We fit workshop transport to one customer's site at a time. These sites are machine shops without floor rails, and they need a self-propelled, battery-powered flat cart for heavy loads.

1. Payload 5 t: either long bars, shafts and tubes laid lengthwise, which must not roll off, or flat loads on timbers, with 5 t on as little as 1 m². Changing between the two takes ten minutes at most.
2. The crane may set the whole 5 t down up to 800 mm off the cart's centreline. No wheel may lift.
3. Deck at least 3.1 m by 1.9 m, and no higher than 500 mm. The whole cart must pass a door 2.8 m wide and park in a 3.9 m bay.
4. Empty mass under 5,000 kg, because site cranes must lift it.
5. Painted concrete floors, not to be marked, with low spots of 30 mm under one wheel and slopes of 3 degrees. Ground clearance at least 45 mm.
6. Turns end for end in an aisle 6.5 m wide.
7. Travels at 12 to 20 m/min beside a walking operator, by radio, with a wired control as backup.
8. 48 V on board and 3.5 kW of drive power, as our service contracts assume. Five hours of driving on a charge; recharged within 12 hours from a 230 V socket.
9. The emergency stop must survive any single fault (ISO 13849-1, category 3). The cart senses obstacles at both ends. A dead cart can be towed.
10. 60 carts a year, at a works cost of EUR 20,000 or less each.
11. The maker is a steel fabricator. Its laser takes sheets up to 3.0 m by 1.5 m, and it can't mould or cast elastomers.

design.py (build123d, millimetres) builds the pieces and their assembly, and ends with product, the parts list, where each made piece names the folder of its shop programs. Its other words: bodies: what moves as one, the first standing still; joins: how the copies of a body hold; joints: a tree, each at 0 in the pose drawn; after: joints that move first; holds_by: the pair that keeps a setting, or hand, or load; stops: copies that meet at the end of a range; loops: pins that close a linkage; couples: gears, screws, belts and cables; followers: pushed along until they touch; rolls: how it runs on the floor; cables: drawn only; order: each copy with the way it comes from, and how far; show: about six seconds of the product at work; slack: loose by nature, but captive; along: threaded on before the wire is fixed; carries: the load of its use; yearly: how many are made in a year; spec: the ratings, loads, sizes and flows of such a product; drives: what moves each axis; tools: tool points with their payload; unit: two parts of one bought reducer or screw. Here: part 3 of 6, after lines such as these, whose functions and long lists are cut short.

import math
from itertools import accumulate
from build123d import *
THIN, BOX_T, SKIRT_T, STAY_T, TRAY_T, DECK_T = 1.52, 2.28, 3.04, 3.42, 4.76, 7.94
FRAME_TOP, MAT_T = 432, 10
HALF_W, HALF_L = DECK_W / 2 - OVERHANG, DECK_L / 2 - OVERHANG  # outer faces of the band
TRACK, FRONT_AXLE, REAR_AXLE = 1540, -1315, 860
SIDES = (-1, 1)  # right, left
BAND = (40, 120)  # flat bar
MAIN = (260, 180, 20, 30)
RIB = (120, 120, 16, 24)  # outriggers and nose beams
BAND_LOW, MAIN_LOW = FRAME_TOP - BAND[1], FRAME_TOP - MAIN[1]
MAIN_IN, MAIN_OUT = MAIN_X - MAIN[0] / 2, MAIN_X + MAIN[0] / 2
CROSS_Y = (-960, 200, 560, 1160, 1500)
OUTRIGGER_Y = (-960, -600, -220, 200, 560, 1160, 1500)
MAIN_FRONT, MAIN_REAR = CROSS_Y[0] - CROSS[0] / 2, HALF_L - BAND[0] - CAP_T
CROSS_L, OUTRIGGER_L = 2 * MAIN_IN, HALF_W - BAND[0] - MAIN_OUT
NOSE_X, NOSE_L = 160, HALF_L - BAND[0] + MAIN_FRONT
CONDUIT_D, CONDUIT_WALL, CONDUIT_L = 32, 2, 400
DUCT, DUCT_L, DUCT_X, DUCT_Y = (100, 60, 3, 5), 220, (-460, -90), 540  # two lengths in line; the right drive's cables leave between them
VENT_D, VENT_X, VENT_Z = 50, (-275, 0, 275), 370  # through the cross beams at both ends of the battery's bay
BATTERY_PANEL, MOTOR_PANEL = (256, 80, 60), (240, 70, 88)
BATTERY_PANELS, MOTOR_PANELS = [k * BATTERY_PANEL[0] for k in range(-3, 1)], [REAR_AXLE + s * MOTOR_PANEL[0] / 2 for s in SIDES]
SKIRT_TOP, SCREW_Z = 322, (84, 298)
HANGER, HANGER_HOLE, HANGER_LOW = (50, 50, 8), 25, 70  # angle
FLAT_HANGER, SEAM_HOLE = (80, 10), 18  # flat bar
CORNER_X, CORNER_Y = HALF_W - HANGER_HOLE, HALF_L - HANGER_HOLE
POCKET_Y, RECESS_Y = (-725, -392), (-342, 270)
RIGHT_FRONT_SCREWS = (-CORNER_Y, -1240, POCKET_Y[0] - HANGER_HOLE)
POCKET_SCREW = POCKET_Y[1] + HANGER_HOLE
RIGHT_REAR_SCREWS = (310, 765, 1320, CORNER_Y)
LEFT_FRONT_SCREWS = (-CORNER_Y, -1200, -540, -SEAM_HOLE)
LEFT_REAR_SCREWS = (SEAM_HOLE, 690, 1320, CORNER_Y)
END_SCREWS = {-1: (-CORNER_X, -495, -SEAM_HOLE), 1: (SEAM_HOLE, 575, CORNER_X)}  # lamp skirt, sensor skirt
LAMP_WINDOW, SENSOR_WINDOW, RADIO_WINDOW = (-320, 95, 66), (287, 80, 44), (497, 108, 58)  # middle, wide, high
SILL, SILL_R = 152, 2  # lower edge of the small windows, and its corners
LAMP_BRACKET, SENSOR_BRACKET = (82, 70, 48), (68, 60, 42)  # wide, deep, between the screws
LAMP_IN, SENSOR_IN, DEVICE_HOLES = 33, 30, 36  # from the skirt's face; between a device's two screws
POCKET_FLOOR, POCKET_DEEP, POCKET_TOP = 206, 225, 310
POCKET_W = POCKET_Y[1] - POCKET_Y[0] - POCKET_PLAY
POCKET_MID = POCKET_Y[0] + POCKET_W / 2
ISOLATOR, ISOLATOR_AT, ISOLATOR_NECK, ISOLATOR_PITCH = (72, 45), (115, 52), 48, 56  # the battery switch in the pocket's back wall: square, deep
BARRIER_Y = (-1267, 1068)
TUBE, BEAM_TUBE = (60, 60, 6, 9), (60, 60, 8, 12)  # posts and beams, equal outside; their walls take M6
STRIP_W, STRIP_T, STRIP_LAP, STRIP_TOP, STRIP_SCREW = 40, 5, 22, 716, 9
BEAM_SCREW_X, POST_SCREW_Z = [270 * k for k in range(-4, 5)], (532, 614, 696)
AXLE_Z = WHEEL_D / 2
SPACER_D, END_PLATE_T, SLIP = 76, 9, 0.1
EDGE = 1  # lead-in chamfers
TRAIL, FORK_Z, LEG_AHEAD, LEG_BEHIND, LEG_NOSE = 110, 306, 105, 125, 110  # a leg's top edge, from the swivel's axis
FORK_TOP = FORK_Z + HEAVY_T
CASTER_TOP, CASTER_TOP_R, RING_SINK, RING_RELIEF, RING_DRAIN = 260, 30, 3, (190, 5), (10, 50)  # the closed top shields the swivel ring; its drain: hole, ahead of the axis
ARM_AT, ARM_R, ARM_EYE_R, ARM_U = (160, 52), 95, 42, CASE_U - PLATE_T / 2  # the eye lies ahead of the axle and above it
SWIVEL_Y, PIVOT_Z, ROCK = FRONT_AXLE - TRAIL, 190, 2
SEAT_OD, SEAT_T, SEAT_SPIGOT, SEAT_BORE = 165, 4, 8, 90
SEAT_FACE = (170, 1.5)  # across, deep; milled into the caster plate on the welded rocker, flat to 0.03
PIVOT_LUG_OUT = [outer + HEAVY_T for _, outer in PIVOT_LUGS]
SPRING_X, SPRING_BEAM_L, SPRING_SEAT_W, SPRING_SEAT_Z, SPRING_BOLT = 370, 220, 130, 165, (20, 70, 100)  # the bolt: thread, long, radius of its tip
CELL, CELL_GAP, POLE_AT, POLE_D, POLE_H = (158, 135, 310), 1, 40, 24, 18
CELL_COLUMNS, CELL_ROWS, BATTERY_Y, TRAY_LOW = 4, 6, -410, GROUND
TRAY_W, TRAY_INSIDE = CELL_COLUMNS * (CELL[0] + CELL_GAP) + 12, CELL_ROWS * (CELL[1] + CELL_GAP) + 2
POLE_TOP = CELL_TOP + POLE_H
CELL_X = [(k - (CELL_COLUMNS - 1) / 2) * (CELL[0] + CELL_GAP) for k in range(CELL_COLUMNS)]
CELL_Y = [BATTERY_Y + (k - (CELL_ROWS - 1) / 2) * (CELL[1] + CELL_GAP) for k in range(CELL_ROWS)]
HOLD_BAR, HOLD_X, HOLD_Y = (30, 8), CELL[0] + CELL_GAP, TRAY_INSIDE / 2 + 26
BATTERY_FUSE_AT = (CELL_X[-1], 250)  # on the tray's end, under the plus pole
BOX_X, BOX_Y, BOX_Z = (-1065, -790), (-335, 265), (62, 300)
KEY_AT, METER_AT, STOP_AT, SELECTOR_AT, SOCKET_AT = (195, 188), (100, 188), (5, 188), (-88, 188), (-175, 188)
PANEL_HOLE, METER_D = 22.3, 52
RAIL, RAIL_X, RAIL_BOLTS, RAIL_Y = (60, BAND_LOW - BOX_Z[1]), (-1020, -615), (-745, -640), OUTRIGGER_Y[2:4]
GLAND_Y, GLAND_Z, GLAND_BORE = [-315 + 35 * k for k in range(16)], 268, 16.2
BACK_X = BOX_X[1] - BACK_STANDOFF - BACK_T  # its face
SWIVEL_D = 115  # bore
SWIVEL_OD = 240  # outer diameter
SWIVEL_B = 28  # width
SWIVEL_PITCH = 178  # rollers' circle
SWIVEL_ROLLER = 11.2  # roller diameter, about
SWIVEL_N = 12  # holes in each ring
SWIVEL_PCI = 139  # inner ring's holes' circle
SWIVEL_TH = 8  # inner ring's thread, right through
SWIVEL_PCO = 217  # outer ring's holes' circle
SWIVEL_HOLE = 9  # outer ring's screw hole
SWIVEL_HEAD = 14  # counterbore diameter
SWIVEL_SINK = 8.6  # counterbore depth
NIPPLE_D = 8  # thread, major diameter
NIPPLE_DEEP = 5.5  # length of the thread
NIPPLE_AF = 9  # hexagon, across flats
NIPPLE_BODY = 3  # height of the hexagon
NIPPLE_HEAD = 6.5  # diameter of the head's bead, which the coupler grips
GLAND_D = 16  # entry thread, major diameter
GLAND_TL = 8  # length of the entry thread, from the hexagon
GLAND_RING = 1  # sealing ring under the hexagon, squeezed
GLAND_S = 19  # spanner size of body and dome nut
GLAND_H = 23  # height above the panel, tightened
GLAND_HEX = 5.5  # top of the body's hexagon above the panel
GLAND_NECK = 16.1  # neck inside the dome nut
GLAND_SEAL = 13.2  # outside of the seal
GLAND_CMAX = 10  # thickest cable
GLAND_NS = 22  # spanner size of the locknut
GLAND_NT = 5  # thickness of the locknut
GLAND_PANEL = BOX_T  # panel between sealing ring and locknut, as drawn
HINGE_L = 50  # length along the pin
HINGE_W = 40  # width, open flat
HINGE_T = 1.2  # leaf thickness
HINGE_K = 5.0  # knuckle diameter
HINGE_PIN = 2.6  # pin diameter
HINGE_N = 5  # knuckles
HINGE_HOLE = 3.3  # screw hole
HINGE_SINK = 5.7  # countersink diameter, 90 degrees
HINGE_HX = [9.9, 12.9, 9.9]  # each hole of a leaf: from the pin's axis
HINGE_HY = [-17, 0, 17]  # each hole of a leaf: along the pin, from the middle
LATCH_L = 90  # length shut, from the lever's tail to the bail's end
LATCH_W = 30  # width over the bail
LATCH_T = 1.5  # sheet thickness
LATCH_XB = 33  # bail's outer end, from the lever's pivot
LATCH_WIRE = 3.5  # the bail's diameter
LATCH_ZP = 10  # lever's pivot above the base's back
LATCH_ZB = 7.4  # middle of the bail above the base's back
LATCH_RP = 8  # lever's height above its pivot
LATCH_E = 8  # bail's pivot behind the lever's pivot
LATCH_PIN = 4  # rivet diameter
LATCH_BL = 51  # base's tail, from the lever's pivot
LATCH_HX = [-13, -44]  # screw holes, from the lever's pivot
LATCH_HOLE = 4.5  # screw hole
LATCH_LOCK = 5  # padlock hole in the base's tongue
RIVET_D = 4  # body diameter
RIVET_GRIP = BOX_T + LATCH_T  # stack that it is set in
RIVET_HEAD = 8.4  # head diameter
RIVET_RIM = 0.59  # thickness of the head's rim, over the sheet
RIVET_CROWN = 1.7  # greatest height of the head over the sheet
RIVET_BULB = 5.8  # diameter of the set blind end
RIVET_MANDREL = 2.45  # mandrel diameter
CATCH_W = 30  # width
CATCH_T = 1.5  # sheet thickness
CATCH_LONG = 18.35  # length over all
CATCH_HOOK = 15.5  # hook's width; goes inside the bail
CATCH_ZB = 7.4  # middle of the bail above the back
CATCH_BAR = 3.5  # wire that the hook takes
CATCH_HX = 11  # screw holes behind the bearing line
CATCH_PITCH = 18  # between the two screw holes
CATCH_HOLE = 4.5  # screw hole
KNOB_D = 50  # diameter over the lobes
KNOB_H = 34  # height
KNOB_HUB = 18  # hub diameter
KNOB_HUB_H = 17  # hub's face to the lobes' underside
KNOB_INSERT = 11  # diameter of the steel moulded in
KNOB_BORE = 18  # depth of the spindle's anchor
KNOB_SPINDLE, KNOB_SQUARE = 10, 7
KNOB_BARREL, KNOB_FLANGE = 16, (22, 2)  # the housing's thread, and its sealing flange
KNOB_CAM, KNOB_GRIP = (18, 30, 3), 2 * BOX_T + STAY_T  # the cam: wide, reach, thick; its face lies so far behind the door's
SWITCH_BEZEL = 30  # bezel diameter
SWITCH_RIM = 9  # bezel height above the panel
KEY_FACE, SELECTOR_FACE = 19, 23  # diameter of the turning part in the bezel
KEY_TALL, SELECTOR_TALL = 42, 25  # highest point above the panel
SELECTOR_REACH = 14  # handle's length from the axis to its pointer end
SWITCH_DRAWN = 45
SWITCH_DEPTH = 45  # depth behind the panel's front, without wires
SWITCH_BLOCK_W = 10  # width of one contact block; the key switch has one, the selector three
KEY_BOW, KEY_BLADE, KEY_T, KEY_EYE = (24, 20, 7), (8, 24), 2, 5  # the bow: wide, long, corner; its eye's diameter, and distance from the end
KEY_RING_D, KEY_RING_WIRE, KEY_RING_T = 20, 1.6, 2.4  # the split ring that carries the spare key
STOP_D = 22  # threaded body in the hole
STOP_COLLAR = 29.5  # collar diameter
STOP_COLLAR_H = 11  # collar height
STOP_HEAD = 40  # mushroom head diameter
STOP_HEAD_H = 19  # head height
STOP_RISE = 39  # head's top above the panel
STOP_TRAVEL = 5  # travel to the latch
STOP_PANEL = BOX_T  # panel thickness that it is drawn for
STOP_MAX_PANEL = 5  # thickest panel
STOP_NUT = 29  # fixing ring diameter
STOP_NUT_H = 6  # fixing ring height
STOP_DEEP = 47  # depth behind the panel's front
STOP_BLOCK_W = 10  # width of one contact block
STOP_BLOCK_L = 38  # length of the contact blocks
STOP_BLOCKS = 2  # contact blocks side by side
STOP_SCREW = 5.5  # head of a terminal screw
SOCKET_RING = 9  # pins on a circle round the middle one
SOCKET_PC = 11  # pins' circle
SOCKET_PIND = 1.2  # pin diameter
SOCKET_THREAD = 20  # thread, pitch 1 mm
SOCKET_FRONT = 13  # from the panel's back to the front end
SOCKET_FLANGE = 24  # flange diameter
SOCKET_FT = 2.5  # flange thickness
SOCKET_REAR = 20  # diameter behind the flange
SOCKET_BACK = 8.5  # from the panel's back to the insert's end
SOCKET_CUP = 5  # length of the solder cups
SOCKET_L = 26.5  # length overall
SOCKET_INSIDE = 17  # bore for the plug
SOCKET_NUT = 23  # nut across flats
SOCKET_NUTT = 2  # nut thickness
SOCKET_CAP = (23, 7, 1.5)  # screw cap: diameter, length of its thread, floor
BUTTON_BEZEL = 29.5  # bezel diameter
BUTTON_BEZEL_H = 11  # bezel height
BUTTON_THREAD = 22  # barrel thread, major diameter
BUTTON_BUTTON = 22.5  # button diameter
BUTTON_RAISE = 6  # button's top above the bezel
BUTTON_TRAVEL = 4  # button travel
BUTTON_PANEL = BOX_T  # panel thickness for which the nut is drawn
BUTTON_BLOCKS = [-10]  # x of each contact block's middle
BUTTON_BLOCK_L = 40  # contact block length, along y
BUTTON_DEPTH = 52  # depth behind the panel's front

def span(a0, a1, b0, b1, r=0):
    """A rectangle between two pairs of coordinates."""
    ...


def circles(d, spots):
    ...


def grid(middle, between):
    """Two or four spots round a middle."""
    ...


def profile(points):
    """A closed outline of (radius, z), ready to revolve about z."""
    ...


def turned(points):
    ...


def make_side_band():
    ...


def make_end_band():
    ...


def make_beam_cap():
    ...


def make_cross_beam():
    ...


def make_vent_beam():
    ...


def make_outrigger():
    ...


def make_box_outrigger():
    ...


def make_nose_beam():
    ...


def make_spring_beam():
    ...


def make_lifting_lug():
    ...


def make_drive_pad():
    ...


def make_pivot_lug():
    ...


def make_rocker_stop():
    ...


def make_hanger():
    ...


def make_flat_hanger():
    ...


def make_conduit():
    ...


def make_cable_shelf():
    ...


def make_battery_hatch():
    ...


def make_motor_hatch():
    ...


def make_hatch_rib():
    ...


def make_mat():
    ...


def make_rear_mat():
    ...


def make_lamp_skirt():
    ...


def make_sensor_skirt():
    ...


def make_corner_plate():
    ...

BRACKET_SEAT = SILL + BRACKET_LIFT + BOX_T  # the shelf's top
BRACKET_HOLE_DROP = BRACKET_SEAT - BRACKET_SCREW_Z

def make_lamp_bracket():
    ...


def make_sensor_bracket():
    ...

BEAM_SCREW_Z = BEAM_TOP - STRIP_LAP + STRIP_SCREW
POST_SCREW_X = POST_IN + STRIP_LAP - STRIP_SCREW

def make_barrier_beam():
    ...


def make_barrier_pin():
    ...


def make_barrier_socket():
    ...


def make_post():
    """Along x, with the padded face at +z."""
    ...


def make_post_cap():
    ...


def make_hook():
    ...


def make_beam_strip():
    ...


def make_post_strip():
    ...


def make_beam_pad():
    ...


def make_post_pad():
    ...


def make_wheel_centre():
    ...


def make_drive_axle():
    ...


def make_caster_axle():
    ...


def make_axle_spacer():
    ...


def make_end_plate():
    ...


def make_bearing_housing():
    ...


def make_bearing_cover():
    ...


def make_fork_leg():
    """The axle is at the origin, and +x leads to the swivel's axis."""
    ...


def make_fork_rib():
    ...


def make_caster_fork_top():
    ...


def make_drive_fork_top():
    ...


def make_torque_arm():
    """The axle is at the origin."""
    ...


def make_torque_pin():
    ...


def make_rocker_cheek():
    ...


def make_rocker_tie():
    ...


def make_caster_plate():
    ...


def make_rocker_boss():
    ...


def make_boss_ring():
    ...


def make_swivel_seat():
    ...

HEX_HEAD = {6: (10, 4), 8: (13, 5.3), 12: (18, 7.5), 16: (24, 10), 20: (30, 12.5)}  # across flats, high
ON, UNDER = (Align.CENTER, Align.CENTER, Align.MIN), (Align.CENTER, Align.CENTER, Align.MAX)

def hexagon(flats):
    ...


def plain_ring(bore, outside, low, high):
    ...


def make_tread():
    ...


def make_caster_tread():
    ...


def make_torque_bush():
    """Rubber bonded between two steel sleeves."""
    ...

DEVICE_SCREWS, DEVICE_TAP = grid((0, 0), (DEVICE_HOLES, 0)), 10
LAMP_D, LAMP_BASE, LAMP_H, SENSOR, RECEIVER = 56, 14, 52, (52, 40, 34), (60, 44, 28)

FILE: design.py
def make_alarm_base():
    with BuildPart() as base:
        Cylinder(LAMP_D / 2, LAMP_BASE, align=ON)
        extrude(circles(4, DEVICE_SCREWS), amount=DEVICE_TAP, mode=Mode.SUBTRACT)
    return base.part


def make_alarm_lens():
    with BuildPart() as lens:
        with Locations((0, 0, LAMP_BASE)):
            Cone(LAMP_D / 2, LAMP_D / 2 - 2, LAMP_H - LAMP_BASE, align=ON)
        fillet(lens.edges().sort_by(Axis.Z)[-1], 6)
    return lens.part


def small_case(size):
    with BuildPart() as case:
        extrude(span(-size[0] / 2, size[0] / 2, -size[1] / 2, size[1] / 2, 4), amount=size[2])
        extrude(circles(4, DEVICE_SCREWS), amount=DEVICE_TAP, mode=Mode.SUBTRACT)
    return case.part


def make_obstacle_sensor():
    return small_case(SENSOR)


def make_sensor_lens():
    with BuildPart() as lens:
        extrude(Plane.XZ.offset(SENSOR[1] / 2) * span(-20, 8, 5, SENSOR[2] - 8, 3), amount=2)
    return lens.part


def make_radio_receiver():
    return small_case(RECEIVER)


def make_transmitter():
    with BuildPart() as hand:
        extrude(span(-80, 80, -25, 25, 12), amount=36)
        with Locations((-16, 0, 36)):
            with GridLocations(24, 22, 5, 2):
                Cylinder(7, 3, align=ON)
    return hand.part


def make_transmitter_stop():
    with BuildPart() as head:
        with Locations((60, 0, 36)):
            Cylinder(8, 6, align=ON)
        with Locations((60, 0, 42)):
            Cylinder(15, 9, align=ON)
        fillet(head.edges().sort_by(Axis.Z)[-1], 5)
    return head.part


METER_DEEP = 40


def make_charge_meter():
    r = METER_D / 2
    return turned([(0, -METER_DEEP), (r, -METER_DEEP), (r, 0), (r + 4, 0), (r + 4, 3), (r + 2, 5), (r - 2, 5), (r - 3, 3), (0, 3)])


def make_meter_ring():
    return plain_ring(METER_D, METER_D + 10, -BOX_T - 8, -BOX_T)


# ---- Bought: swivel ring
GREASE_PORT, NIPPLE_TAP = Rot(0, 0, 90 + 180 / SWIVEL_N) * Pos(SWIVEL_OD / 2, 0, SWIVEL_B / 2) * Rot(0, 90, 0), 8  # between two screws


def make_swivel_outer_ring():
    p, h, c = SWIVEL_PITCH / 2, SWIVEL_ROLLER * 0.707, SWIVEL_B / 2
    with BuildPart() as ring:
        with BuildSketch(Plane.XZ):
            with BuildLine():  # the V is the rollers' track
                Polyline((p + 0.25, 0), (SWIVEL_OD / 2, 0), (SWIVEL_OD / 2, SWIVEL_B), (p + 0.25, SWIVEL_B), (p + 0.25, c + h), (p + 0.25 + h, c), (p + 0.25, c - h), close=True)
            make_face()
        revolve(axis=Axis.Z)
        chamfer(ring.edges().filter_by(GeomType.CIRCLE).group_by(SortBy.RADIUS)[-1], SWIVEL_B * 0.05)
        with Locations((0, 0, SWIVEL_B)):
            with PolarLocations(SWIVEL_PCO / 2, SWIVEL_N):
                CounterBoreHole(SWIVEL_HOLE / 2, SWIVEL_HEAD / 2, SWIVEL_SINK)
        with Locations(GREASE_PORT):
            Hole(NIPPLE_D / 2, NIPPLE_TAP)
            Hole(1.5, SWIVEL_OD / 2 - p - h + 1)
    return ring.part


def make_swivel_inner_ring():
    p, h, c = SWIVEL_PITCH / 2, SWIVEL_ROLLER * 0.707, SWIVEL_B / 2
    with BuildPart() as ring:
        with BuildSketch(Plane.XZ):
            with BuildLine():  # the row of crossed rollers is drawn as one ridge on this ring
                Polyline((SWIVEL_D / 2, 0), (p - 0.25, 0), (p - 0.25, c - h), (p, c - h), (p + h, c), (p, c + h), (p - 0.25, c + h), (p - 0.25, SWIVEL_B), (SWIVEL_D / 2, SWIVEL_B), close=True)
            make_face()
        revolve(axis=Axis.Z)
        chamfer(ring.edges().filter_by(GeomType.CIRCLE).group_by(SortBy.RADIUS)[0], SWIVEL_B * 0.05)
        with PolarLocations(SWIVEL_PCI / 2, SWIVEL_N):
            Cylinder(SWIVEL_TH / 2, 2 * SWIVEL_B, mode=Mode.SUBTRACT)  # tapped through
    return ring.part


# ---- Bought: grease nipple
def make_grease_nipple():
    bead = NIPPLE_HEAD / 2
    with BuildPart() as nipple:
        Cylinder(NIPPLE_D / 2, NIPPLE_DEEP, align=UNDER)
        chamfer(nipple.edges().group_by(Axis.Z)[0], 0.6)
        extrude(hexagon(NIPPLE_AF), amount=NIPPLE_BODY)
        revolve(Pos(0, 0, NIPPLE_BODY) * profile([(0, 0), (3, 0), (2.45, 1.4), (2.45, 2.8), (bead, 3.8), (bead, 4.9), (1.6, 7.5), (0, 7.5)]), axis=Axis.Z)
        with Locations((0, 0, NIPPLE_BODY)):
            Cylinder(1.25, NIPPLE_DEEP + NIPPLE_BODY, align=UNDER, mode=Mode.SUBTRACT)
    return nipple.part


# ---- Bought: cable gland
def gland_hexagon(s, z, h):
    with BuildPart() as hexagon:
        with Locations((0, 0, z)):
            Cylinder(0.578 * s, h, align=(Align.CENTER, Align.CENTER, Align.MIN))
        chamfer(hexagon.faces().sort_by(Axis.Z)[-1].edges(), 0.05 * s)
        with BuildSketch(Plane.XY.offset(z)):
            RegularPolygon(s / 2, 6, major_radius=False)
        extrude(amount=h, mode=Mode.INTERSECT)
    return hexagon.part


def make_gland_body():
    r, top, end = GLAND_D / 2, 0.66 * GLAND_H, GLAND_RING - GLAND_TL
    with BuildPart() as body:
        add(gland_hexagon(GLAND_S, GLAND_RING, GLAND_HEX - GLAND_RING))
        with BuildSketch(Plane.XZ):  # entry thread below, neck for the dome nut above
            Polygon((0, end), (r - 0.7, end), (r, end + 0.7), (r, GLAND_RING + 0.5), (GLAND_NECK / 2, GLAND_RING + 0.5), (GLAND_NECK / 2, top), (0, top), align=None)
        revolve(axis=Axis.Z)
        with BuildSketch(Plane.XZ):  # cable bore, and the pocket of the seal
            Polygon((0, -GLAND_TL - 1), (GLAND_CMAX / 2 + 0.4, -GLAND_TL - 1), (GLAND_CMAX / 2 + 0.4, GLAND_HEX), (GLAND_SEAL / 2, GLAND_HEX), (GLAND_SEAL / 2, top + 1), (0, top + 1), align=None)
        revolve(axis=Axis.Z, mode=Mode.SUBTRACT)
    return body.part


def make_gland_seal():
    with BuildPart() as seal:
        with BuildSketch(Plane.XZ):
            Polygon((GLAND_CMAX / 2, GLAND_HEX), (GLAND_SEAL / 2 - 0.05, GLAND_HEX), (GLAND_SEAL / 2 - 0.05, 0.7 * GLAND_H), (GLAND_CMAX / 2 + 0.6, 0.93 * GLAND_H), (GLAND_CMAX / 2, 0.93 * GLAND_H), align=None)
        revolve(axis=Axis.Z)
        with BuildSketch():  # the sealing ring under the hexagon
            Circle(GLAND_S / 2)
            Circle(GLAND_D / 2 + 0.1, mode=Mode.SUBTRACT)
        extrude(amount=GLAND_RING)
    return seal.part


def make_gland_dome_nut():
    low, mouth = GLAND_HEX + 1, GLAND_CMAX / 2 + 0.7
    with BuildPart() as nut:
        add(gland_hexagon(GLAND_S, low, 0.64 * GLAND_H - low))
        with BuildSketch(Plane.XZ):  # the rounded dome
            with BuildLine():
                Polyline((0, low), (0.48 * GLAND_S, low), (0.48 * GLAND_S, 0.7 * GLAND_H))
                RadiusArc((0.48 * GLAND_S, 0.7 * GLAND_H), (mouth + 0.5, GLAND_H), -0.42 * GLAND_S)
                Polyline((mouth + 0.5, GLAND_H), (0, GLAND_H), (0, low))
            make_face()
        revolve(axis=Axis.Z)
        with BuildSketch(Plane.XZ):  # thread, then the cone that squeezes the seal
            Polygon((0, low - 1), (GLAND_NECK / 2 + 0.05, low - 1), (GLAND_NECK / 2 + 0.05, 0.67 * GLAND_H), (GLAND_SEAL / 2, 0.7 * GLAND_H + 0.1), (mouth, 0.93 * GLAND_H), (mouth, GLAND_H + 1), (0, GLAND_H + 1), align=None)
        revolve(axis=Axis.Z, mode=Mode.SUBTRACT)
    return nut.part


def make_gland_locknut():
    with BuildPart() as nut:
        add(gland_hexagon(GLAND_NS, GLAND_PANEL, GLAND_NT), rotation=(180, 0, 0))
        Cylinder(GLAND_D / 2 + 0.05, 4 * GLAND_H, mode=Mode.SUBTRACT)
    return nut.part

# ---- Bought: door hinge
def hinge_leaf(side, knuckles):
    pitch = HINGE_L / HINGE_N
    leaf_w = HINGE_W / 2 - HINGE_K / 2 - 0.2
    with BuildPart() as leaf:
        with Locations((side * (HINGE_W - leaf_w) / 2, 0, HINGE_T / 2)):
            Box(leaf_w, HINGE_L, HINGE_T)
        fillet(leaf.edges().filter_by(Axis.Z).group_by(Axis.X)[-1 if side > 0 else 0], HINGE_T / 2)
        for k in knuckles:
            y = -HINGE_L / 2 + (k + 0.5) * pitch
            wide = pitch - 0.15 * (0 < k < HINGE_N - 1)  # play between the knuckles
            with Locations((side * (HINGE_K / 4 + 0.1), y, HINGE_T / 2)):
                Box(HINGE_K / 2 + 0.2, wide, HINGE_T)
            with Locations(Location((0, y, HINGE_K / 2), (90, 0, 0))):
                Cylinder(HINGE_K / 2, wide)
        with Locations(*[(side * x, y, HINGE_T) for x, y in zip(HINGE_HX, HINGE_HY)]):
            CounterSinkHole(HINGE_HOLE / 2, HINGE_SINK / 2, counter_sink_angle=90)
    return leaf.part


def make_hinge_fixed_leaf():
    with BuildPart() as leaf:
        add(hinge_leaf(-1, range(0, HINGE_N, 2)))
        with Locations(Location((0, -HINGE_L / 2, HINGE_K / 2), (90, 0, 0)), Location((0, HINGE_L / 2, HINGE_K / 2), (90, 0, 0))):
            Cylinder(HINGE_PIN / 2 + 0.12, 0.8, mode=Mode.SUBTRACT)
        with Locations(Location((0, 0, HINGE_K / 2), (90, 0, 0))):
            Cylinder(HINGE_PIN / 2, HINGE_L)  # the pin, pressed tight in this leaf
    return leaf.part


def make_hinge_moving_leaf():
    with BuildPart() as leaf:
        add(hinge_leaf(1, range(1, HINGE_N, 2)))
        with Locations(Location((0, 0, HINGE_K / 2), (90, 0, 0))):
            Cylinder(HINGE_PIN / 2 + 0.03, HINGE_L, mode=Mode.SUBTRACT)
    return leaf.part


# ---- Bought: toggle latch
def make_latch_base():
    lever = LATCH_W - 2 * LATCH_WIRE - 2  # width over the lever
    wide = lever - 2 * LATCH_T - 0.3
    ear = LATCH_RP - LATCH_T - 0.3
    with BuildPart() as base:
        with Locations(((ear - LATCH_BL) / 2, 0, LATCH_T / 2)):
            Box(LATCH_BL + ear, wide, LATCH_T)
        fillet(base.edges().filter_by(Axis.Z).group_by(Axis.X)[0], wide / 3)
        with BuildSketch(Plane.XZ):  # two ears, bent up, carry the pivot
            with Locations((0, LATCH_ZP)):
                Circle(ear)
            with Locations((0, LATCH_ZP / 2)):
                Rectangle(2 * ear, LATCH_ZP)
        extrude(amount=wide / 2, both=True)
        with Locations((0, 0, LATCH_T + 50)):
            Box(3 * ear, wide - 2 * LATCH_T, 100, mode=Mode.SUBTRACT)
        with Locations(*[(x, 0, LATCH_T) for x in LATCH_HX]):
            Hole(LATCH_HOLE / 2)
        with Locations(Location((0, 0, LATCH_ZP), (90, 0, 0))):
            Cylinder(LATCH_PIN / 2, lever + 1.4)  # the rivet
        for side in (-1, 1):
            with Locations(Location((0, side * (lever / 2 + 0.4), LATCH_ZP), (90, 0, 0))):
                Cylinder(LATCH_PIN * 0.8, 0.6)
        with BuildSketch(Plane.XZ):  # the tongue stands through the lever
            with Locations((sum(LATCH_HX) / 2, LATCH_ZP + LATCH_RP + LATCH_LOCK / 2 + 1)):
                Circle(LATCH_LOCK / 2 + 2)
            with Locations((sum(LATCH_HX) / 2, (LATCH_ZP + LATCH_RP + LATCH_LOCK / 2 + 1) / 2)):
                Rectangle(LATCH_LOCK + 4, LATCH_ZP + LATCH_RP + LATCH_LOCK / 2 + 1)
            with Locations((sum(LATCH_HX) / 2, LATCH_ZP + LATCH_RP + LATCH_LOCK / 2 + 1)):
                Circle(LATCH_LOCK / 2, mode=Mode.SUBTRACT)
        extrude(amount=LATCH_T / 2, both=True)
    return base.part


def make_latch_lever():
    wide = LATCH_W - 2 * LATCH_WIRE - 2
    top = LATCH_ZP + LATCH_RP
    tail = LATCH_XB - LATCH_L
    with BuildPart() as lever:
        with BuildSketch(Plane.XZ):  # the flanges, deep at the pivots
            with Locations((0, LATCH_ZP)):
                Circle(LATCH_RP)
            with Locations((-LATCH_E, LATCH_ZB)):
                Circle(LATCH_WIRE / 2 + LATCH_T)
            with Locations((0.72 * tail, top - LATCH_T)):
                Circle(LATCH_T)
            make_hull()
        extrude(amount=wide / 2, both=True)
        with Locations((tail / 2, 0, top - LATCH_T - 50)):
            Box(4 * LATCH_L, wide - 2 * LATCH_T, 100, mode=Mode.SUBTRACT)
        with Locations((50, 0, top)):
            Box(100, wide - 2 * LATCH_T, 4 * LATCH_T, mode=Mode.SUBTRACT)
        with BuildSketch(Plane.XZ):  # the finger tab, bent up a little
            Polygon((0.7 * tail, top - LATCH_T), (0.85 * tail, top - LATCH_T), (tail, top + LATCH_T), (tail, top + 2 * LATCH_T), (0.85 * tail, top), (0.7 * tail, top), align=None)
        extrude(amount=wide / 2, both=True)
        fillet(lever.edges().filter_by(Axis.Z).group_by(Axis.X)[0], wide / 7)
        with Locations(Location((0, 0, LATCH_ZP), (90, 0, 0))):
            Cylinder(LATCH_PIN / 2 + 0.05, 2 * wide, mode=Mode.SUBTRACT)
        with Locations(Location((-LATCH_E, 0, LATCH_ZB), (90, 0, 0))):
            Cylinder(LATCH_WIRE / 2 + 0.05, 2 * wide, mode=Mode.SUBTRACT)
        near = sum(LATCH_HX) / 2 + LATCH_LOCK / 2 + 3.5  # slot for the padlock's tongue
        far = -math.hypot(sum(LATCH_HX) / 2, LATCH_RP + LATCH_LOCK / 2 + 1) - LATCH_LOCK / 2 - 2.5
        with Locations(((near + far) / 2, 0, top)):
            Box(near - far, LATCH_T + 1, 4 * LATCH_T, mode=Mode.SUBTRACT)
    return lever.part


def make_latch_bail():
    y = (LATCH_W - LATCH_WIRE) / 2
    back = -LATCH_E - LATCH_WIRE / 2
    with BuildPart() as bail:
        with BuildLine():
            path = FilletPolyline((back, -y, LATCH_ZB), (LATCH_XB - LATCH_WIRE / 2, -y, LATCH_ZB), (LATCH_XB - LATCH_WIRE / 2, y, LATCH_ZB), (back, y, LATCH_ZB), radius=1.3 * LATCH_WIRE)
        with BuildSketch(Plane((back, -y, LATCH_ZB), x_dir=(0, 1, 0), z_dir=(1, 0, 0))):
            Circle(LATCH_WIRE / 2)
        sweep(path=path)
        for side in (-1, 1):  # the ends turn in, through the lever's flanges
            with Locations(Location((-LATCH_E, side * (LATCH_W / 2 - LATCH_WIRE - 1 - LATCH_T + y) / 2, LATCH_ZB), (90, 0, 0))):
                Cylinder(LATCH_WIRE / 2, y - (LATCH_W / 2 - LATCH_WIRE - 1 - LATCH_T))
    return bail.part


# ---- Bought: blind rivet
def make_rivet_body():
    bore, back = RIVET_MANDREL / 2, -RIVET_GRIP
    with BuildPart() as body:
        with BuildSketch(Plane.XZ):
            with BuildLine():
                Polyline((RIVET_HEAD / 2, RIVET_RIM), (RIVET_HEAD / 2, 0), (RIVET_D / 2, 0), (RIVET_D / 2, back))
                Spline((RIVET_D / 2, back), (RIVET_BULB / 2, back - 0.4 * RIVET_D), (0.54 * RIVET_D, back - RIVET_D), tangents=((1, 0), (-0.2, -1)))  # swollen by the mandrel
                Polyline((0.54 * RIVET_D, back - RIVET_D), (bore, back - RIVET_D), (bore, RIVET_CROWN))
                ThreePointArc((bore, RIVET_CROWN), (0.32 * RIVET_HEAD, RIVET_RIM + 0.72 * (RIVET_CROWN - RIVET_RIM)), (RIVET_HEAD / 2, RIVET_RIM))
            make_face()
        revolve(axis=Axis.Z)
    return body.part


def make_rivet_mandrel():
    top, tail = 0.3 * RIVET_CROWN, -RIVET_GRIP - RIVET_D
    with BuildPart() as mandrel:
        with Locations((0, 0, (top + tail) / 2)):
            Cylinder(RIVET_MANDREL / 2, top - tail)  # broken off inside the head
        with Locations((0, 0, tail - 0.2 * RIVET_D)):
            Cylinder(0.46 * RIVET_D, 0.4 * RIVET_D)
        fillet(mandrel.edges().group_by(Axis.Z)[0], 0.25 * RIVET_D)
    return mandrel.part


# ---- Bought: catch plate
def make_catch_plate():
    rear = CATCH_LONG - CATCH_T
    top = CATCH_ZB + 0.75 * CATCH_BAR  # where the hook starts to curl over the bail
    with BuildPart() as plate:
        with Locations(((rear + 0.2) / 2, 0, CATCH_T / 2)):
            Box(rear - 0.2, CATCH_W, CATCH_T)
        fillet(plate.edges().filter_by(Axis.Z), 1.5 * CATCH_T)
        with BuildSketch(Plane.XZ):  # the hook, bent up from the plate
            with Locations((-CATCH_T / 2, top / 2 + CATCH_T / 2)):
                Rectangle(CATCH_T, top - CATCH_T)
            with Locations((0, CATCH_T)):
                Circle(CATCH_T)
            with Locations((CATCH_BAR, top)):
                Circle(CATCH_BAR + CATCH_T)
                Circle(CATCH_BAR, mode=Mode.SUBTRACT)
            with Locations((CATCH_BAR + 50, top)):
                Rectangle(100, 6 * CATCH_BAR, mode=Mode.SUBTRACT)
            with Locations((CATCH_BAR / 2, top - 1.5 * CATCH_BAR)):
                Rectangle(CATCH_BAR, 3 * CATCH_BAR, mode=Mode.SUBTRACT)
            with Locations((CATCH_T, CATCH_T / 2)):
                Rectangle(2 * CATCH_T, CATCH_T)
        extrude(amount=CATCH_HOOK / 2, both=True)
        with Locations((CATCH_HX, -CATCH_PITCH / 2, CATCH_T), (CATCH_HX, CATCH_PITCH / 2, CATCH_T)):
            Hole(CATCH_HOLE / 2)
    return plate.part


# ---- Bought: quarter-turn latch with a star knob
def make_star_knob():
    with BuildPart() as knob:
        with BuildSketch(Plane.XY.offset(KNOB_HUB_H)) as star:
            Circle(KNOB_D / 2)
            with PolarLocations(KNOB_D * 0.56, 7):
                Circle(KNOB_D * 0.15, mode=Mode.SUBTRACT)
            fillet(star.vertices(), KNOB_D * 0.06)
        extrude(amount=KNOB_H - KNOB_HUB_H)
        with Locations((0, 0, KNOB_H - KNOB_D * 0.9)):
            Sphere(KNOB_D * 0.9, mode=Mode.INTERSECT)  # domed top
        fillet(knob.faces().sort_by(Axis.Z)[-1].edges(), KNOB_D * 0.03)
        Cylinder(KNOB_HUB / 2, KNOB_HUB_H, align=(Align.CENTER, Align.CENTER, Align.MIN))
        Cylinder(KNOB_INSERT / 2, KNOB_BORE + 1, align=(Align.CENTER, Align.CENTER, Align.MIN), mode=Mode.SUBTRACT)
    return knob.part


def make_knob_stud():
    """The spindle; the hub's face is z = 0."""
    with BuildPart() as spindle:
        Cylinder(KNOB_INSERT / 2, KNOB_BORE + 1, align=ON)
        Cylinder(KNOB_SPINDLE / 2, KNOB_FLANGE[1] + KNOB_GRIP, align=UNDER)
        Box(KNOB_SQUARE, KNOB_SQUARE, KNOB_FLANGE[1] + KNOB_GRIP + KNOB_CAM[2], align=UNDER)
    return spindle.part


def make_knob_housing():
    bore, barrel, flange, end = (KNOB_SPINDLE + SLIP) / 2, KNOB_BARREL / 2, KNOB_FLANGE[0] / 2, SLIP - KNOB_GRIP
    return turned([(bore, end), (barrel, end), (barrel, 0), (flange, 0), (flange - EDGE, KNOB_FLANGE[1]), (bore, KNOB_FLANGE[1])])


def make_knob_cam():
    """Points to +y, and has a ramp along both edges; its screw is drawn as one with it."""
    wide, reach, t = KNOB_CAM
    with BuildPart() as cam:
        with BuildSketch(Plane.XZ):
            Polygon((-wide / 2, -t), (wide / 2, -t), (wide / 2, -t / 2), (wide / 2 - 4, 0), (4 - wide / 2, 0), (-wide / 2, -t / 2), align=None)
        extrude(amount=reach, both=True)
        extrude(span(-wide / 2, wide / 2, -wide / 2, reach, 5), amount=-t, mode=Mode.INTERSECT)
        Box(KNOB_SQUARE + SLIP, KNOB_SQUARE + SLIP, t, align=UNDER, mode=Mode.SUBTRACT)
        extrude(Plane.XY.offset(-t) * hexagon(HEX_HEAD[6][0]), amount=-HEX_HEAD[6][1])
    return cam.part


# ---- Bought: key and selector switches
def make_switch_head(face):
    with BuildPart() as head:
        with Locations((0, 0, SWITCH_RIM / 2)):
            Cylinder(SWITCH_BEZEL / 2, SWITCH_RIM)
        chamfer(head.edges().group_by(Axis.Z)[-1], 1.5)
        with Locations((0, 0, -8)):
            Cylinder(11, 16)  # M22 barrel through the panel
        with Locations((0, 11.5, -0.4 * BOX_T)):
            Box(3, 2.4, 0.8 * BOX_T)  # lug that sits in the hole's notch
        with Locations((0, 0, SWITCH_RIM / 2 + 1)):
            Cylinder(face / 2 + 0.15, SWITCH_RIM - 2, mode=Mode.SUBTRACT)  # pocket for the turning part
        with Locations((0, 0, -9)):
            Cylinder(8, 14, mode=Mode.SUBTRACT)
        with Locations((0, 0, -14)):
            with GridLocations(22, 1, 2, 1):
                Box(3, 22, 4, mode=Mode.SUBTRACT)  # two flats that key the contact carrier
    return head.part


def make_switch_nut():
    with BuildPart() as nut:
        with Locations((0, 0, -BOX_T - 2.5)):
            Cylinder(14.3, 5)
            Cylinder(11, 5, mode=Mode.SUBTRACT)
            with PolarLocations(14.6, 12):
                Cylinder(1.2, 5, mode=Mode.SUBTRACT)  # grips for the ring spanner
    return nut.part


def key_bow():
    """Its eye is at the origin."""
    with BuildSketch() as bow:
        with Locations((0, KEY_EYE - KEY_BOW[1] / 2)):
            RectangleRounded(*KEY_BOW)
        Circle(KEY_EYE / 2, mode=Mode.SUBTRACT)
    return bow.sketch


def make_key_lock():
    with BuildPart() as lock:
        with Locations((0, 0, SWITCH_RIM / 2 + 1.75)):
            Cylinder(KEY_FACE / 2, SWITCH_RIM - 0.5)
        chamfer(lock.edges().group_by(Axis.Z)[-1], 0.6)
        with Locations((0, 0, (SWITCH_RIM + KEY_TALL) / 2 - 6)):
            Box(KEY_T, KEY_BLADE[0], KEY_TALL - SWITCH_RIM - 12)  # the key's blade
        extrude(Plane.YZ * Pos(0, KEY_TALL - KEY_EYE) * key_bow(), amount=KEY_T / 2, both=True)
    return lock.part.rotate(Axis.Z, SWITCH_DRAWN)


def make_spare_key():
    with BuildPart() as key:
        with BuildSketch():
            add(key_bow())
            with Locations((0, KEY_EYE - KEY_BOW[1])):
                Trapezoid(*KEY_BLADE, 87, rotation=180, align=(Align.CENTER, Align.MIN))
        extrude(amount=KEY_T / 2, both=True)
    return key.part


KEY_RING_R = (KEY_RING_D - KEY_RING_WIRE) / 2


def make_key_ring():
    """Its two turns are drawn as one."""
    with BuildPart() as ring:
        with BuildSketch(Plane.XZ):
            with Locations((KEY_RING_R, 0)):
                RectangleRounded(KEY_RING_WIRE, KEY_RING_T, KEY_RING_WIRE / 3)
        revolve(axis=Axis.Z)
    return ring.part


def make_selector_handle():
    with BuildPart() as handle:
        with Locations((0, 0, SWITCH_RIM / 2 + 1.25)):
            Cylinder(SELECTOR_FACE / 2, SWITCH_RIM - 1.5)
        with BuildSketch(Plane.XY.offset(SWITCH_RIM + 0.3)):
            with Locations((0, (SELECTOR_REACH - 13) / 2)):
                RectangleRounded(8, SELECTOR_REACH + 13, 3.5)
        extrude(amount=SELECTOR_TALL - SWITCH_RIM - 0.3, taper=3)
        fillet(handle.edges().group_by(Axis.Z)[-1], 0.8)
        with Locations((0, SELECTOR_REACH / 2 + 1, SELECTOR_TALL)):
            Box(1.6, SELECTOR_REACH - 5, 1, mode=Mode.SUBTRACT)  # pointer groove
    return handle.part.rotate(Axis.Z, SWITCH_DRAWN)


def make_switch_contacts(blocks):
    deep = SWITCH_DEPTH - 20
    with BuildPart() as block:
        with Locations((0, 0, -16)):
            Box(30, 34, 8)  # carrier, clipped on the barrel
        with BuildSketch(Plane.XY.offset(-12)):
            Circle(11.05)
            Rectangle(19.1, 24, mode=Mode.INTERSECT)
        extrude(amount=-4, mode=Mode.SUBTRACT)
        with Locations((0, 0, -20 - deep / 2)):
            with GridLocations(SWITCH_BLOCK_W, 0, blocks, 1):
                Box(SWITCH_BLOCK_W - 0.2, 40, deep)
        with Locations((0, 0, -SWITCH_DEPTH)):
            with GridLocations(SWITCH_BLOCK_W, 30, blocks, 2):
                Cylinder(3.3, 8, mode=Mode.SUBTRACT)
        with Locations((0, 0, -SWITCH_DEPTH + 3)):
            with GridLocations(SWITCH_BLOCK_W, 30, blocks, 2):
                Cylinder(2.9, 2)  # terminal screws
                with Locations((0, 0, -1)):
                    Box(5, 0.8, 1.2, mode=Mode.SUBTRACT)
        with Locations((0, 0, -SWITCH_DEPTH + 8)):
            with GridLocations(SWITCH_BLOCK_W, 40, blocks, 2):
                Box(5, 8, 4, mode=Mode.SUBTRACT)  # wire entries
    return block.part


# ---- Bought: stop button
def make_stop_body():
    with BuildPart() as body:
        Cylinder(STOP_COLLAR / 2, STOP_COLLAR_H, align=(Align.CENTER, Align.CENTER, Align.MIN))
        fillet(body.edges().group_by(Axis.Z)[-1], 1.2)
        Cylinder(STOP_D / 2, STOP_MAX_PANEL + STOP_NUT_H + 2, rotation=(180, 0, 0), align=(Align.CENTER, Align.CENTER, Align.MIN))
        with Locations((0, 0, STOP_COLLAR_H)):
            Cylinder(0.41 * STOP_D + 0.15, 2 * STOP_TRAVEL + 2, mode=Mode.SUBTRACT)  # the head's stem slides here
    return body.part


def make_stop_head():
    with BuildPart() as head:
        with Locations((0, 0, STOP_RISE - STOP_HEAD_H / 2)):
            Cylinder(STOP_HEAD / 2, STOP_HEAD_H)
        fillet(head.edges().group_by(Axis.Z)[-1], 0.5 * STOP_HEAD_H)
        fillet(head.edges().group_by(Axis.Z)[0], 1.5)
        with Locations((0, 0, STOP_COLLAR_H - 0.8)):
            Cylinder(0.41 * STOP_D, STOP_RISE - STOP_COLLAR_H - 2, align=(Align.CENTER, Align.CENTER, Align.MIN))
        with BuildSketch(Plane.XY.offset(STOP_RISE)):  # arrows that show the way to turn
            for a in (0, 120, 240):
                SlotArc(CenterArc((0, 0), 0.19 * STOP_HEAD, a, 60), 0.035 * STOP_HEAD)
                with Locations(Location((0.19 * STOP_HEAD * math.cos(math.radians(a)), 0.19 * STOP_HEAD * math.sin(math.radians(a)), 0), (0, 0, a + 30))):
                    RegularPolygon(0.07 * STOP_HEAD, 3)
        extrude(amount=-0.7, mode=Mode.SUBTRACT)
    return head.part


def make_stop_nut():
    with BuildPart() as nut:
        with Locations((0, 0, -STOP_PANEL - STOP_NUT_H / 2)):
            Cylinder(STOP_NUT / 2, STOP_NUT_H)
            with PolarLocations(STOP_NUT / 2, 12):
                Cylinder(0.05 * STOP_NUT, STOP_NUT_H, mode=Mode.SUBTRACT)
            Cylinder(STOP_D / 2, STOP_NUT_H, mode=Mode.SUBTRACT)
    return nut.part


def make_stop_contacts():
    top = -STOP_MAX_PANEL - STOP_NUT_H - 2
    with BuildPart() as contacts:
        with Locations((0, 0, top - 3)):
            Box(STOP_COLLAR, STOP_COLLAR, 6)  # coupling on the body's end
        fillet(contacts.edges().filter_by(Axis.Z), 2)
        with Locations((0, 0, (top - 6 - STOP_DEEP) / 2)):
            with GridLocations(STOP_BLOCK_W, 0, STOP_BLOCKS, 1):
                Box(STOP_BLOCK_W - 0.3, STOP_BLOCK_L, STOP_DEEP + top - 6)
        with GridLocations(STOP_BLOCK_W, STOP_BLOCK_L, STOP_BLOCKS, 2):
            with Locations((0, 0, 8 - STOP_DEEP)):
                Box(4.5, 12, 4.5, mode=Mode.SUBTRACT)  # the wire goes in at the block's end
        with GridLocations(STOP_BLOCK_W, STOP_BLOCK_L - 10, STOP_BLOCKS, 2):
            with Locations((0, 0, -STOP_DEEP)):
                Cylinder(STOP_SCREW / 2 + 0.5, 6, mode=Mode.SUBTRACT)
            with Locations((0, 0, 2.2 - STOP_DEEP)):
                Cylinder(STOP_SCREW / 2, 2.4)  # terminal screw, sunk
            with Locations((0, 0, 1 - STOP_DEEP)):
                Box(STOP_SCREW, 1, 1.6, mode=Mode.SUBTRACT)
    return contacts.part


# ---- Bought: pendant socket
def make_socket_shell():
    with BuildPart() as shell:
        with BuildSketch(Plane.XY.offset(-SOCKET_BACK)):
            Circle(SOCKET_REAR / 2)
        extrude(amount=SOCKET_BACK)
        with BuildSketch(Plane.XY.offset(-SOCKET_FT)):
            Circle(SOCKET_FLANGE / 2)
        extrude(amount=SOCKET_FT)
        with BuildSketch():
            Circle(SOCKET_THREAD / 2)
        extrude(amount=SOCKET_FRONT)
        chamfer(shell.faces().sort_by(Axis.Z)[-1].edges(), 0.4)
        Cylinder(SOCKET_INSIDE / 2, 3 * SOCKET_L, mode=Mode.SUBTRACT)
        with Locations((0, SOCKET_INSIDE / 2, 0)):  # the slot for the plug's key
            Box(2.2, 1.2, SOCKET_FRONT + 1, align=(Align.CENTER, Align.CENTER, Align.MIN), mode=Mode.SUBTRACT)
    return shell.part


def make_socket_insert():
    with BuildPart() as insert:
        with Locations((0, 0, -SOCKET_BACK)):
            Cylinder(SOCKET_INSIDE / 2 - 0.03, SOCKET_BACK + 1, align=(Align.CENTER, Align.CENTER, Align.MIN))
        with PolarLocations(SOCKET_PC / 2, SOCKET_RING, start_angle=90 + 180 / SOCKET_RING):
            Cylinder(SOCKET_PIND / 2 + 0.03, 3 * SOCKET_L, mode=Mode.SUBTRACT)
        Cylinder(SOCKET_PIND / 2 + 0.03, 3 * SOCKET_L, mode=Mode.SUBTRACT)
    return insert.part


def make_socket_pins():
    with BuildPart() as pins:
        with BuildSketch(Plane.XY.offset(-SOCKET_BACK - SOCKET_CUP)) as ends:
            with PolarLocations(SOCKET_PC / 2, SOCKET_RING, start_angle=90 + 180 / SOCKET_RING):
                Circle(SOCKET_PIND / 2)
            Circle(SOCKET_PIND / 2)
        extrude(amount=SOCKET_L - 2)
        chamfer(pins.faces().group_by(Axis.Z)[-1].edges(), 0.2 * SOCKET_PIND)
        with BuildSketch(Plane.XY.offset(-SOCKET_BACK - SOCKET_CUP)):  # hollow ends for the solder
            with PolarLocations(SOCKET_PC / 2, SOCKET_RING, start_angle=90 + 180 / SOCKET_RING):
                Circle(0.32 * SOCKET_PIND)
            Circle(0.32 * SOCKET_PIND)
        extrude(amount=SOCKET_CUP - 0.5, mode=Mode.SUBTRACT)
    return pins.part


def make_socket_nut():
    with BuildPart() as nut:
        with BuildSketch(Plane.XY.offset(BOX_T)):
            RegularPolygon(SOCKET_NUT / 2, 6, major_radius=False)
            Circle(SOCKET_THREAD / 2 + 0.04, mode=Mode.SUBTRACT)
        extrude(amount=SOCKET_NUTT)
    return nut.part


def make_socket_bridge():
    """Under the cap it closes both stop channels in place of the pendant."""
    with BuildPart() as plug:
        extrude(Plane.XY.offset(1) * circles(SOCKET_INSIDE - 2 * SLIP, [(0, 0)]), amount=SOCKET_FRONT - 1)
        with BuildSketch(Plane.XY.offset(1)):
            with PolarLocations(SOCKET_PC / 2, SOCKET_RING, start_angle=90 + 180 / SOCKET_RING):
                Circle(SOCKET_PIND / 2)
            Circle(SOCKET_PIND / 2)
        extrude(amount=SOCKET_FRONT - 2.5, mode=Mode.SUBTRACT)
    return plug.part


def make_socket_cap():
    d, grip, floor = SOCKET_CAP
    with BuildPart() as cap:
        with BuildSketch(Plane.XY.offset(SOCKET_FRONT - grip)):
            Circle(d / 2)
            with PolarLocations(d / 2 + 0.4, 18):
                Circle(1, mode=Mode.SUBTRACT)  # flutes
        extrude(amount=grip + floor)
        extrude(Plane.XY.offset(SOCKET_FRONT) * circles(SOCKET_THREAD, [(0, 0)]), amount=-grip, mode=Mode.SUBTRACT)
        extrude(Plane.XY.offset(SOCKET_FRONT + floor) * circles(6, [(0, 0)]), amount=2)  # the rivet for its chain
    return cap.part


# ---- Bought: push button
def make_button_barrel():
    with BuildPart() as barrel:
        with Locations((0, 0, BUTTON_BEZEL_H / 2)):
            Cylinder(BUTTON_BEZEL / 2, BUTTON_BEZEL_H)
        chamfer(barrel.edges().sort_by(Axis.Z)[-1], 2.2)
        with Locations((0, 0, -9)):
            Cylinder(BUTTON_THREAD / 2, 18)
        with Locations((0, 0, 1)):
            Cylinder(BUTTON_BUTTON / 2 + 0.15, 20, align=(Align.CENTER, Align.CENTER, Align.MIN), mode=Mode.SUBTRACT)
        with Locations((0, BUTTON_THREAD / 2, -0.8)):
            Box(3, 2.4, 1.6)  # key for the notch in the panel
    return barrel.part


def make_button_button():
    with BuildPart() as button:
        with Locations((0, 0, 1.2 + BUTTON_TRAVEL)):
            Cylinder(BUTTON_BUTTON / 2, BUTTON_BEZEL_H + BUTTON_RAISE - 1.2 - BUTTON_TRAVEL, align=(Align.CENTER, Align.CENTER, Align.MIN))
        fillet(button.edges().sort_by(Axis.Z)[-1], 0.8)
    return button.part


def make_button_nut():
    with BuildPart() as nut:
        with BuildSketch(Plane.XY.offset(-BUTTON_PANEL)):
            Circle(14)
            with PolarLocations(14, 12):
                Circle(1, mode=Mode.SUBTRACT)  # grips for the ring spanner
            Circle(BUTTON_THREAD / 2 + 0.05, mode=Mode.SUBTRACT)
        extrude(amount=-5)
    return nut.part


def make_button_blocks():
    with BuildPart() as blocks:
        with BuildSketch(Plane.XY.offset(-14)):
            RectangleRounded(30, BUTTON_BLOCK_L, 2)  # collar that clips on the barrel
        extrude(amount=-10)
        with Locations((0, 0, -14)):
            Cylinder(BUTTON_THREAD / 2 + 0.05, 8, mode=Mode.SUBTRACT)
        with Locations(*[(x, 0, -12 - BUTTON_DEPTH / 2) for x in BUTTON_BLOCKS]):
            Box(9.6, BUTTON_BLOCK_L - 2, BUTTON_DEPTH - 24)
        with Locations(*[(x, s * (BUTTON_BLOCK_L / 2 - 6), -BUTTON_DEPTH) for x in BUTTON_BLOCKS for s in (-1, 1)]):
            Cylinder(3.3, 8, mode=Mode.SUBTRACT)  # terminal screws
        with Locations(*[(x, s * (BUTTON_BLOCK_L / 2 - 6), -BUTTON_DEPTH + 3) for x in BUTTON_BLOCKS for s in (-1, 1)]):
            Cylinder(2.8, 2.4)
            Box(6, 0.8, 1.2, align=(Align.CENTER, Align.CENTER, Align.MAX), mode=Mode.SUBTRACT)
    return blocks.part


# ---- Places
UP, DOWN, LEFT, RIGHT, BACK, FORE = (0, 0, 1), (0, 0, -1), (1, 0, 0), (-1, 0, 0), (0, 1, 0), (0, -1, 0)
ENDS = (Rot(0, 0, 0), Rot(0, 0, 180))  # the rear repeats the front


def at(origin, z=UP, x=None):
    """A place whose own z and x point as given."""
    return Plane(origin, x_dir=x or (BACK if z[0] else LEFT), z_dir=z).location


def across(side):
    return (side, 0, 0)


def along(side):
    return (0, side, 0)


def on_door(spot, x=FORE, behind=0):
    return at((BOX_X[0] + behind, *spot), RIGHT, x)


def behind_door(spot):
    return at((BOX_X[0] + BOX_T, *spot), LEFT)


def on_plate(spot, before=0):
    return at((BACK_X - before, *spot), RIGHT, FORE)


RIB_Z, MAIN_Z = FRAME_TOP - RIB[1] / 2, FRAME_TOP - MAIN[1] / 2
OUTRIGGER_X = MAIN_OUT + OUTRIGGER_L / 2
PLAIN_OUTRIGGERS = [(s, y) for s in SIDES for y in OUTRIGGER_Y if s > 0 or y not in RAIL_Y]
RIGHT_HANGERS = [Pos(-HALF_W, y + HANGER_HOLE, HANGER_LOW) * Rot(0, 0, -90) for y in RIGHT_FRONT_SCREWS[1:]] + [Pos(-HALF_W, y - HANGER_HOLE, HANGER_LOW) for y in (POCKET_SCREW, *RIGHT_REAR_SCREWS[:-1])]
LEFT_HANGERS = [Pos(HALF_W, y + HANGER_HOLE, HANGER_LOW) * Rot(0, 0, 180) for y in LEFT_FRONT_SCREWS[1:-1] + LEFT_REAR_SCREWS[1:-1]]
END_HANGERS = [end * Pos(x, -HALF_L, HANGER_LOW) * Rot(0, 0, turn) for end in ENDS for x, turn in ((-HALF_W, 0), (HALF_W, 90))]
FLAT_HANGERS = [*[end * Pos(x, -HALF_L, HANGER_LOW) for end in ENDS for x in (0, *[END_SCREWS[s][1] - s * SEAM_HOLE for s in SIDES])], Pos(HALF_W, 0, HANGER_LOW) * Rot(0, 0, 90)]
LOW_RUN = MAIN_LOW - CONDUIT_D / 2
FRONT_RUN_X, NOSE_RUN = -520, (RIB[0] / 2 + CONDUIT_D / 2 - NOSE_X, 385)
NOSE_CROSSING, REAR_CROSSING = (FLAT_HANGER[1] + CONDUIT_D / 2 + 4 - HALF_L, BAND_LOW - CONDUIT_D / 2), (HALF_L - BAND[0] - CONDUIT_D / 2, 345)
BATTERY_RUN_Y, CHARGER_RUN, ISOLATOR_RUN_Z = 150, (BOX_X[1] + CONDUIT_D / 2, 120), 170
CONDUITS = [at((FRONT_RUN_X, -800, LOW_RUN), UP, BACK), at((NOSE_RUN[0], -1400, NOSE_RUN[1]), UP, BACK), Pos(0, *NOSE_CROSSING), at((0, sum(CROSS_Y[3:]) / 2, LOW_RUN), UP, BACK),
            Pos(0, *REAR_CROSSING), Pos(0, BATTERY_RUN_Y, LOW_RUN), *[at((CHARGER_RUN[0], y, z), UP, BACK) for y, z in ((-100, CHARGER_RUN[1]), (-130, ISOLATOR_RUN_Z))]]
CONDUIT_ENDS = [p * at((s * CONDUIT_L / 2, 0, 0), across(s)) for p in CONDUITS for s in SIDES]
DUCTS = [Pos(x, DUCT_Y, MAIN_LOW - DUCT[1] / 2) for x in DUCT_X]
DUCT_ENDS = [p * at((s * DUCT_L / 2, 0, 0), across(s)) for p in DUCTS for s in SIDES]

SKIRT_X, SKIRT_Y = HALF_W + SKIRT_T, HALF_L + SKIRT_T
RIGHT_FACE, LEFT_FACE, FRONT_FACE = at((-SKIRT_X, 0, 0), LEFT), at((HALF_W, 0, 0), LEFT), at((0, -HALF_L, 0), FORE)
POCKET_PLACE = Pos(-HALF_W, POCKET_MID, POCKET_FLOOR)
ISOLATOR_PLACE = POCKET_PLACE * at((POCKET_DEEP - SKIRT_T, *ISOLATOR_AT), RIGHT, FORE)
TRANSMITTER_PLACE = POCKET_PLACE * Pos(POCKET_DEEP / 2, 42 - POCKET_W / 2, 0)
FAN_PLACE = at((0, MAIN_FRONT, VENT_Z), FORE)
HATCH_RIBS = [y + s * panel[1] for row, panel in ((BATTERY_PANELS, BATTERY_PANEL), (MOTOR_PANELS, MOTOR_PANEL)) for y in row for s in SIDES]
EARTH_POINT = at((HANGER_HOLE - HALF_W, POCKET_Y[0] - HANGER[2], SCREW_Z[0]), FORE, DOWN)  # bare metal on the hanger before the charger
SKIRT_SCREWS = {
    RIGHT: [at((-SKIRT_X, y, z), RIGHT) for y in (*RIGHT_FRONT_SCREWS, POCKET_SCREW, *RIGHT_REAR_SCREWS) for z in SCREW_Z],
    LEFT: [at((SKIRT_X, y, z), LEFT) for y in LEFT_FRONT_SCREWS + LEFT_REAR_SCREWS for z in SCREW_Z],
    **{way: [end * at((x, -SKIRT_Y - THIN * (abs(x) == CORNER_X), z), FORE) for s in SIDES for x in END_SCREWS[s] for z in SCREW_Z] for way, end in zip((FORE, BACK), ENDS)},
}
LAMP_BRACKETS, SENSOR_BRACKETS = ([end * Pos(opening[0], -SKIRT_Y, BRACKET_SEAT) for end in ENDS] for opening in (LAMP_WINDOW, SENSOR_WINDOW))
RECEIVER_BRACKET = at((BOX_T - HALF_W, RADIO_WINDOW[0], SILL), UP, FORE)
LAMPS, SENSORS = [p * Pos(0, LAMP_IN, 0) for p in LAMP_BRACKETS], [p * Pos(0, SENSOR_IN, 0) for p in SENSOR_BRACKETS]
RECEIVER_PLACE = RECEIVER_BRACKET * Pos(0, SENSOR_IN, 0)
BRACKET_BOLTS = [p * Pos(s * size[2] / 2, 0, -BRACKET_HOLE_DROP) for places, size in ((LAMP_BRACKETS, LAMP_BRACKET), (SENSOR_BRACKETS, SENSOR_BRACKET)) for p in places for s in SIDES]

POSTS = [(s, y) for y in BARRIER_Y for s in SIDES]
STRIP_Y, STRIP_FACE = (TUBE[0] + STRIP_T) / 2, TUBE[0] / 2 + STRIP_T
STRIP_SPOTS = [(x, BEAM_SCREW_Z) for x in BEAM_SCREW_X] + [(s * POST_SCREW_X, z) for s in SIDES for z in POST_SCREW_Z]

WHEELS = [(s, y) for y in (REAR_AXLE, FRONT_AXLE) for s in SIDES]  # two drives, two casters
HUBS = [at((s * TRACK / 2, y, AXLE_Z), across(-s), FORE) for s, y in WHEELS]  # z points inboard
KEYED = [p * Rot(0, 0, turn) for p in HUBS[:2] for turn in (0, 180)]
AXLE_ENDS = [at((s * TRACK / 2, y, AXLE_Z), across(way), FORE) for s, y in WHEELS for way in (s, -s)]
COVERED = [0, 2, 4, 5, 6, 7]  # the other two ends carry the gear motors
DRIVE_PLACES = [Pos(s * TRACK / 2, REAR_AXLE, FORK_Z) for s in SIDES]
ARM_PINS = [at((s * TRACK / 2, REAR_AXLE - ARM_AT[0], AXLE_Z + ARM_AT[1]), across(-s)) for s in SIDES]
SWIVELS = [Pos(s * TRACK / 2, SWIVEL_Y, FORK_TOP - RING_SINK) for s in SIDES]
CASTER_PLATES = [p * Pos(0, 0, SWIVEL_B + SEAT_T - SEAT_FACE[1]) for p in SWIVELS]
PIVOT = (0, SWIVEL_Y, PIVOT_Z)
PIVOTS = [at(PIVOT, along(t), across(-t)) for t in SIDES]  # z points outward, y up
LUG_FACES = [p * Pos(0, 0, out) for p, out in zip(PIVOTS, PIVOT_LUG_OUT)]

SPRINGS = [at((s * SPRING_X, SWIVEL_Y, BAND_LOW), DOWN) for s in SIDES]


def in_keyway(size, shaft, u):
    return at((shaft / 2 - size[3], 0, u), LEFT, UP)


CELLS = [(x, y) for x in CELL_X for y in CELL_Y]
ROW_LINKS = [((CELL_X[k] + CELL_X[k + 1]) / 2, CELL_Y[-1] + POLE_AT if k % 2 else CELL_Y[0] - POLE_AT) for k in range(CELL_COLUMNS - 1)]
BATTERY_ENDS = [(CELL_X[k], CELL_Y[-1] + POLE_AT) for k in (0, -1)]  # minus, plus
HOLD_SPOTS = grid((0, BATTERY_Y), (2 * HOLD_X, 2 * HOLD_Y))
CELL_LINKS = [at((x, (a + b) / 2, POLE_TOP), UP, BACK) for x in CELL_X for a, b in zip(CELL_Y, CELL_Y[1:])]
BATTERY_FUSE_PLACE = at((BATTERY_FUSE_AT[0], BATTERY_Y + TRAY_INSIDE / 2 + TRAY_T, BATTERY_FUSE_AT[1]), BACK, RIGHT)
HINGE_SEAT = HINGE_T + 1.12 * 3 - HINGE_SINK / 2  # an M3 head stands a little proud of the leaf
GLANDS = [at((BOX_X[1], y, GLAND_Z), LEFT) for y in GLAND_Y]
KEY_RING = on_door(KEY_AT) * Pos(Vector(0, -KEY_RING_R, KEY_TALL - KEY_EYE).rotate(Axis.Z, SWITCH_DRAWN))

if __name__ == "__main__":
    side_band, end_band, beam_cap, cross_beam, outrigger, box_outrigger = make_side_band(), make_end_band(), make_beam_cap(), make_cross_beam(), make_outrigger(), make_box_outrigger()
    nose_beam, lifting_lug, drive_pad, pivot_lug, rocker_stop = make_nose_beam(), make_lifting_lug(), make_drive_pad(), make_pivot_lug(), make_rocker_stop()
    hanger, flat_hanger, conduit, cable_shelf, mat = make_hanger(), make_flat_hanger(), make_conduit(), make_cable_shelf(), make_mat()
    lamp_skirt, sensor_skirt, corner_plate, lamp_bracket, sensor_bracket = make_lamp_skirt(), make_sensor_skirt(), make_corner_plate(), make_lamp_bracket(), make_sensor_bracket()
    barrier_beam, post, post_cap, hook = make_barrier_beam(), make_post(), make_post_cap(), make_hook()
    beam_strip, post_strip, beam_pad, post_pad = make_beam_strip(), make_post_strip(), make_beam_pad(), make_post_pad()
    wheel_centre, tread, drive_axle, caster_axle, spacer, end_plate = make_wheel_centre(), make_tread(), make_drive_axle(), make_caster_axle(), make_axle_spacer(), make_end_plate()
    housing, cover, fork_leg, fork_rib, caster_top, drive_top = make_bearing_housing(), make_bearing_cover(), make_fork_leg(), make_fork_rib(), make_caster_fork_top(), make_drive_fork_top()
    cheek, tie, caster_plate, boss, boss_ring, seat = make_rocker_cheek(), make_rocker_tie(), make_caster_plate(), make_rocker_boss(), make_boss_ring(), make_swivel_seat()
    vent_beam, spring_beam, battery_hatch, motor_hatch, hatch_rib, rear_mat = make_vent_beam(), make_spring_beam(), make_battery_hatch(), make_motor_hatch(), make_hatch_rib(), make_rear_mat()
    barrier_pin, barrier_socket, caster_tread, torque_arm, torque_pin, torque_bush = make_barrier_pin(), make_barrier_socket(), make_caster_tread(), make_torque_arm(), make_torque_pin(), make_torque_bush()
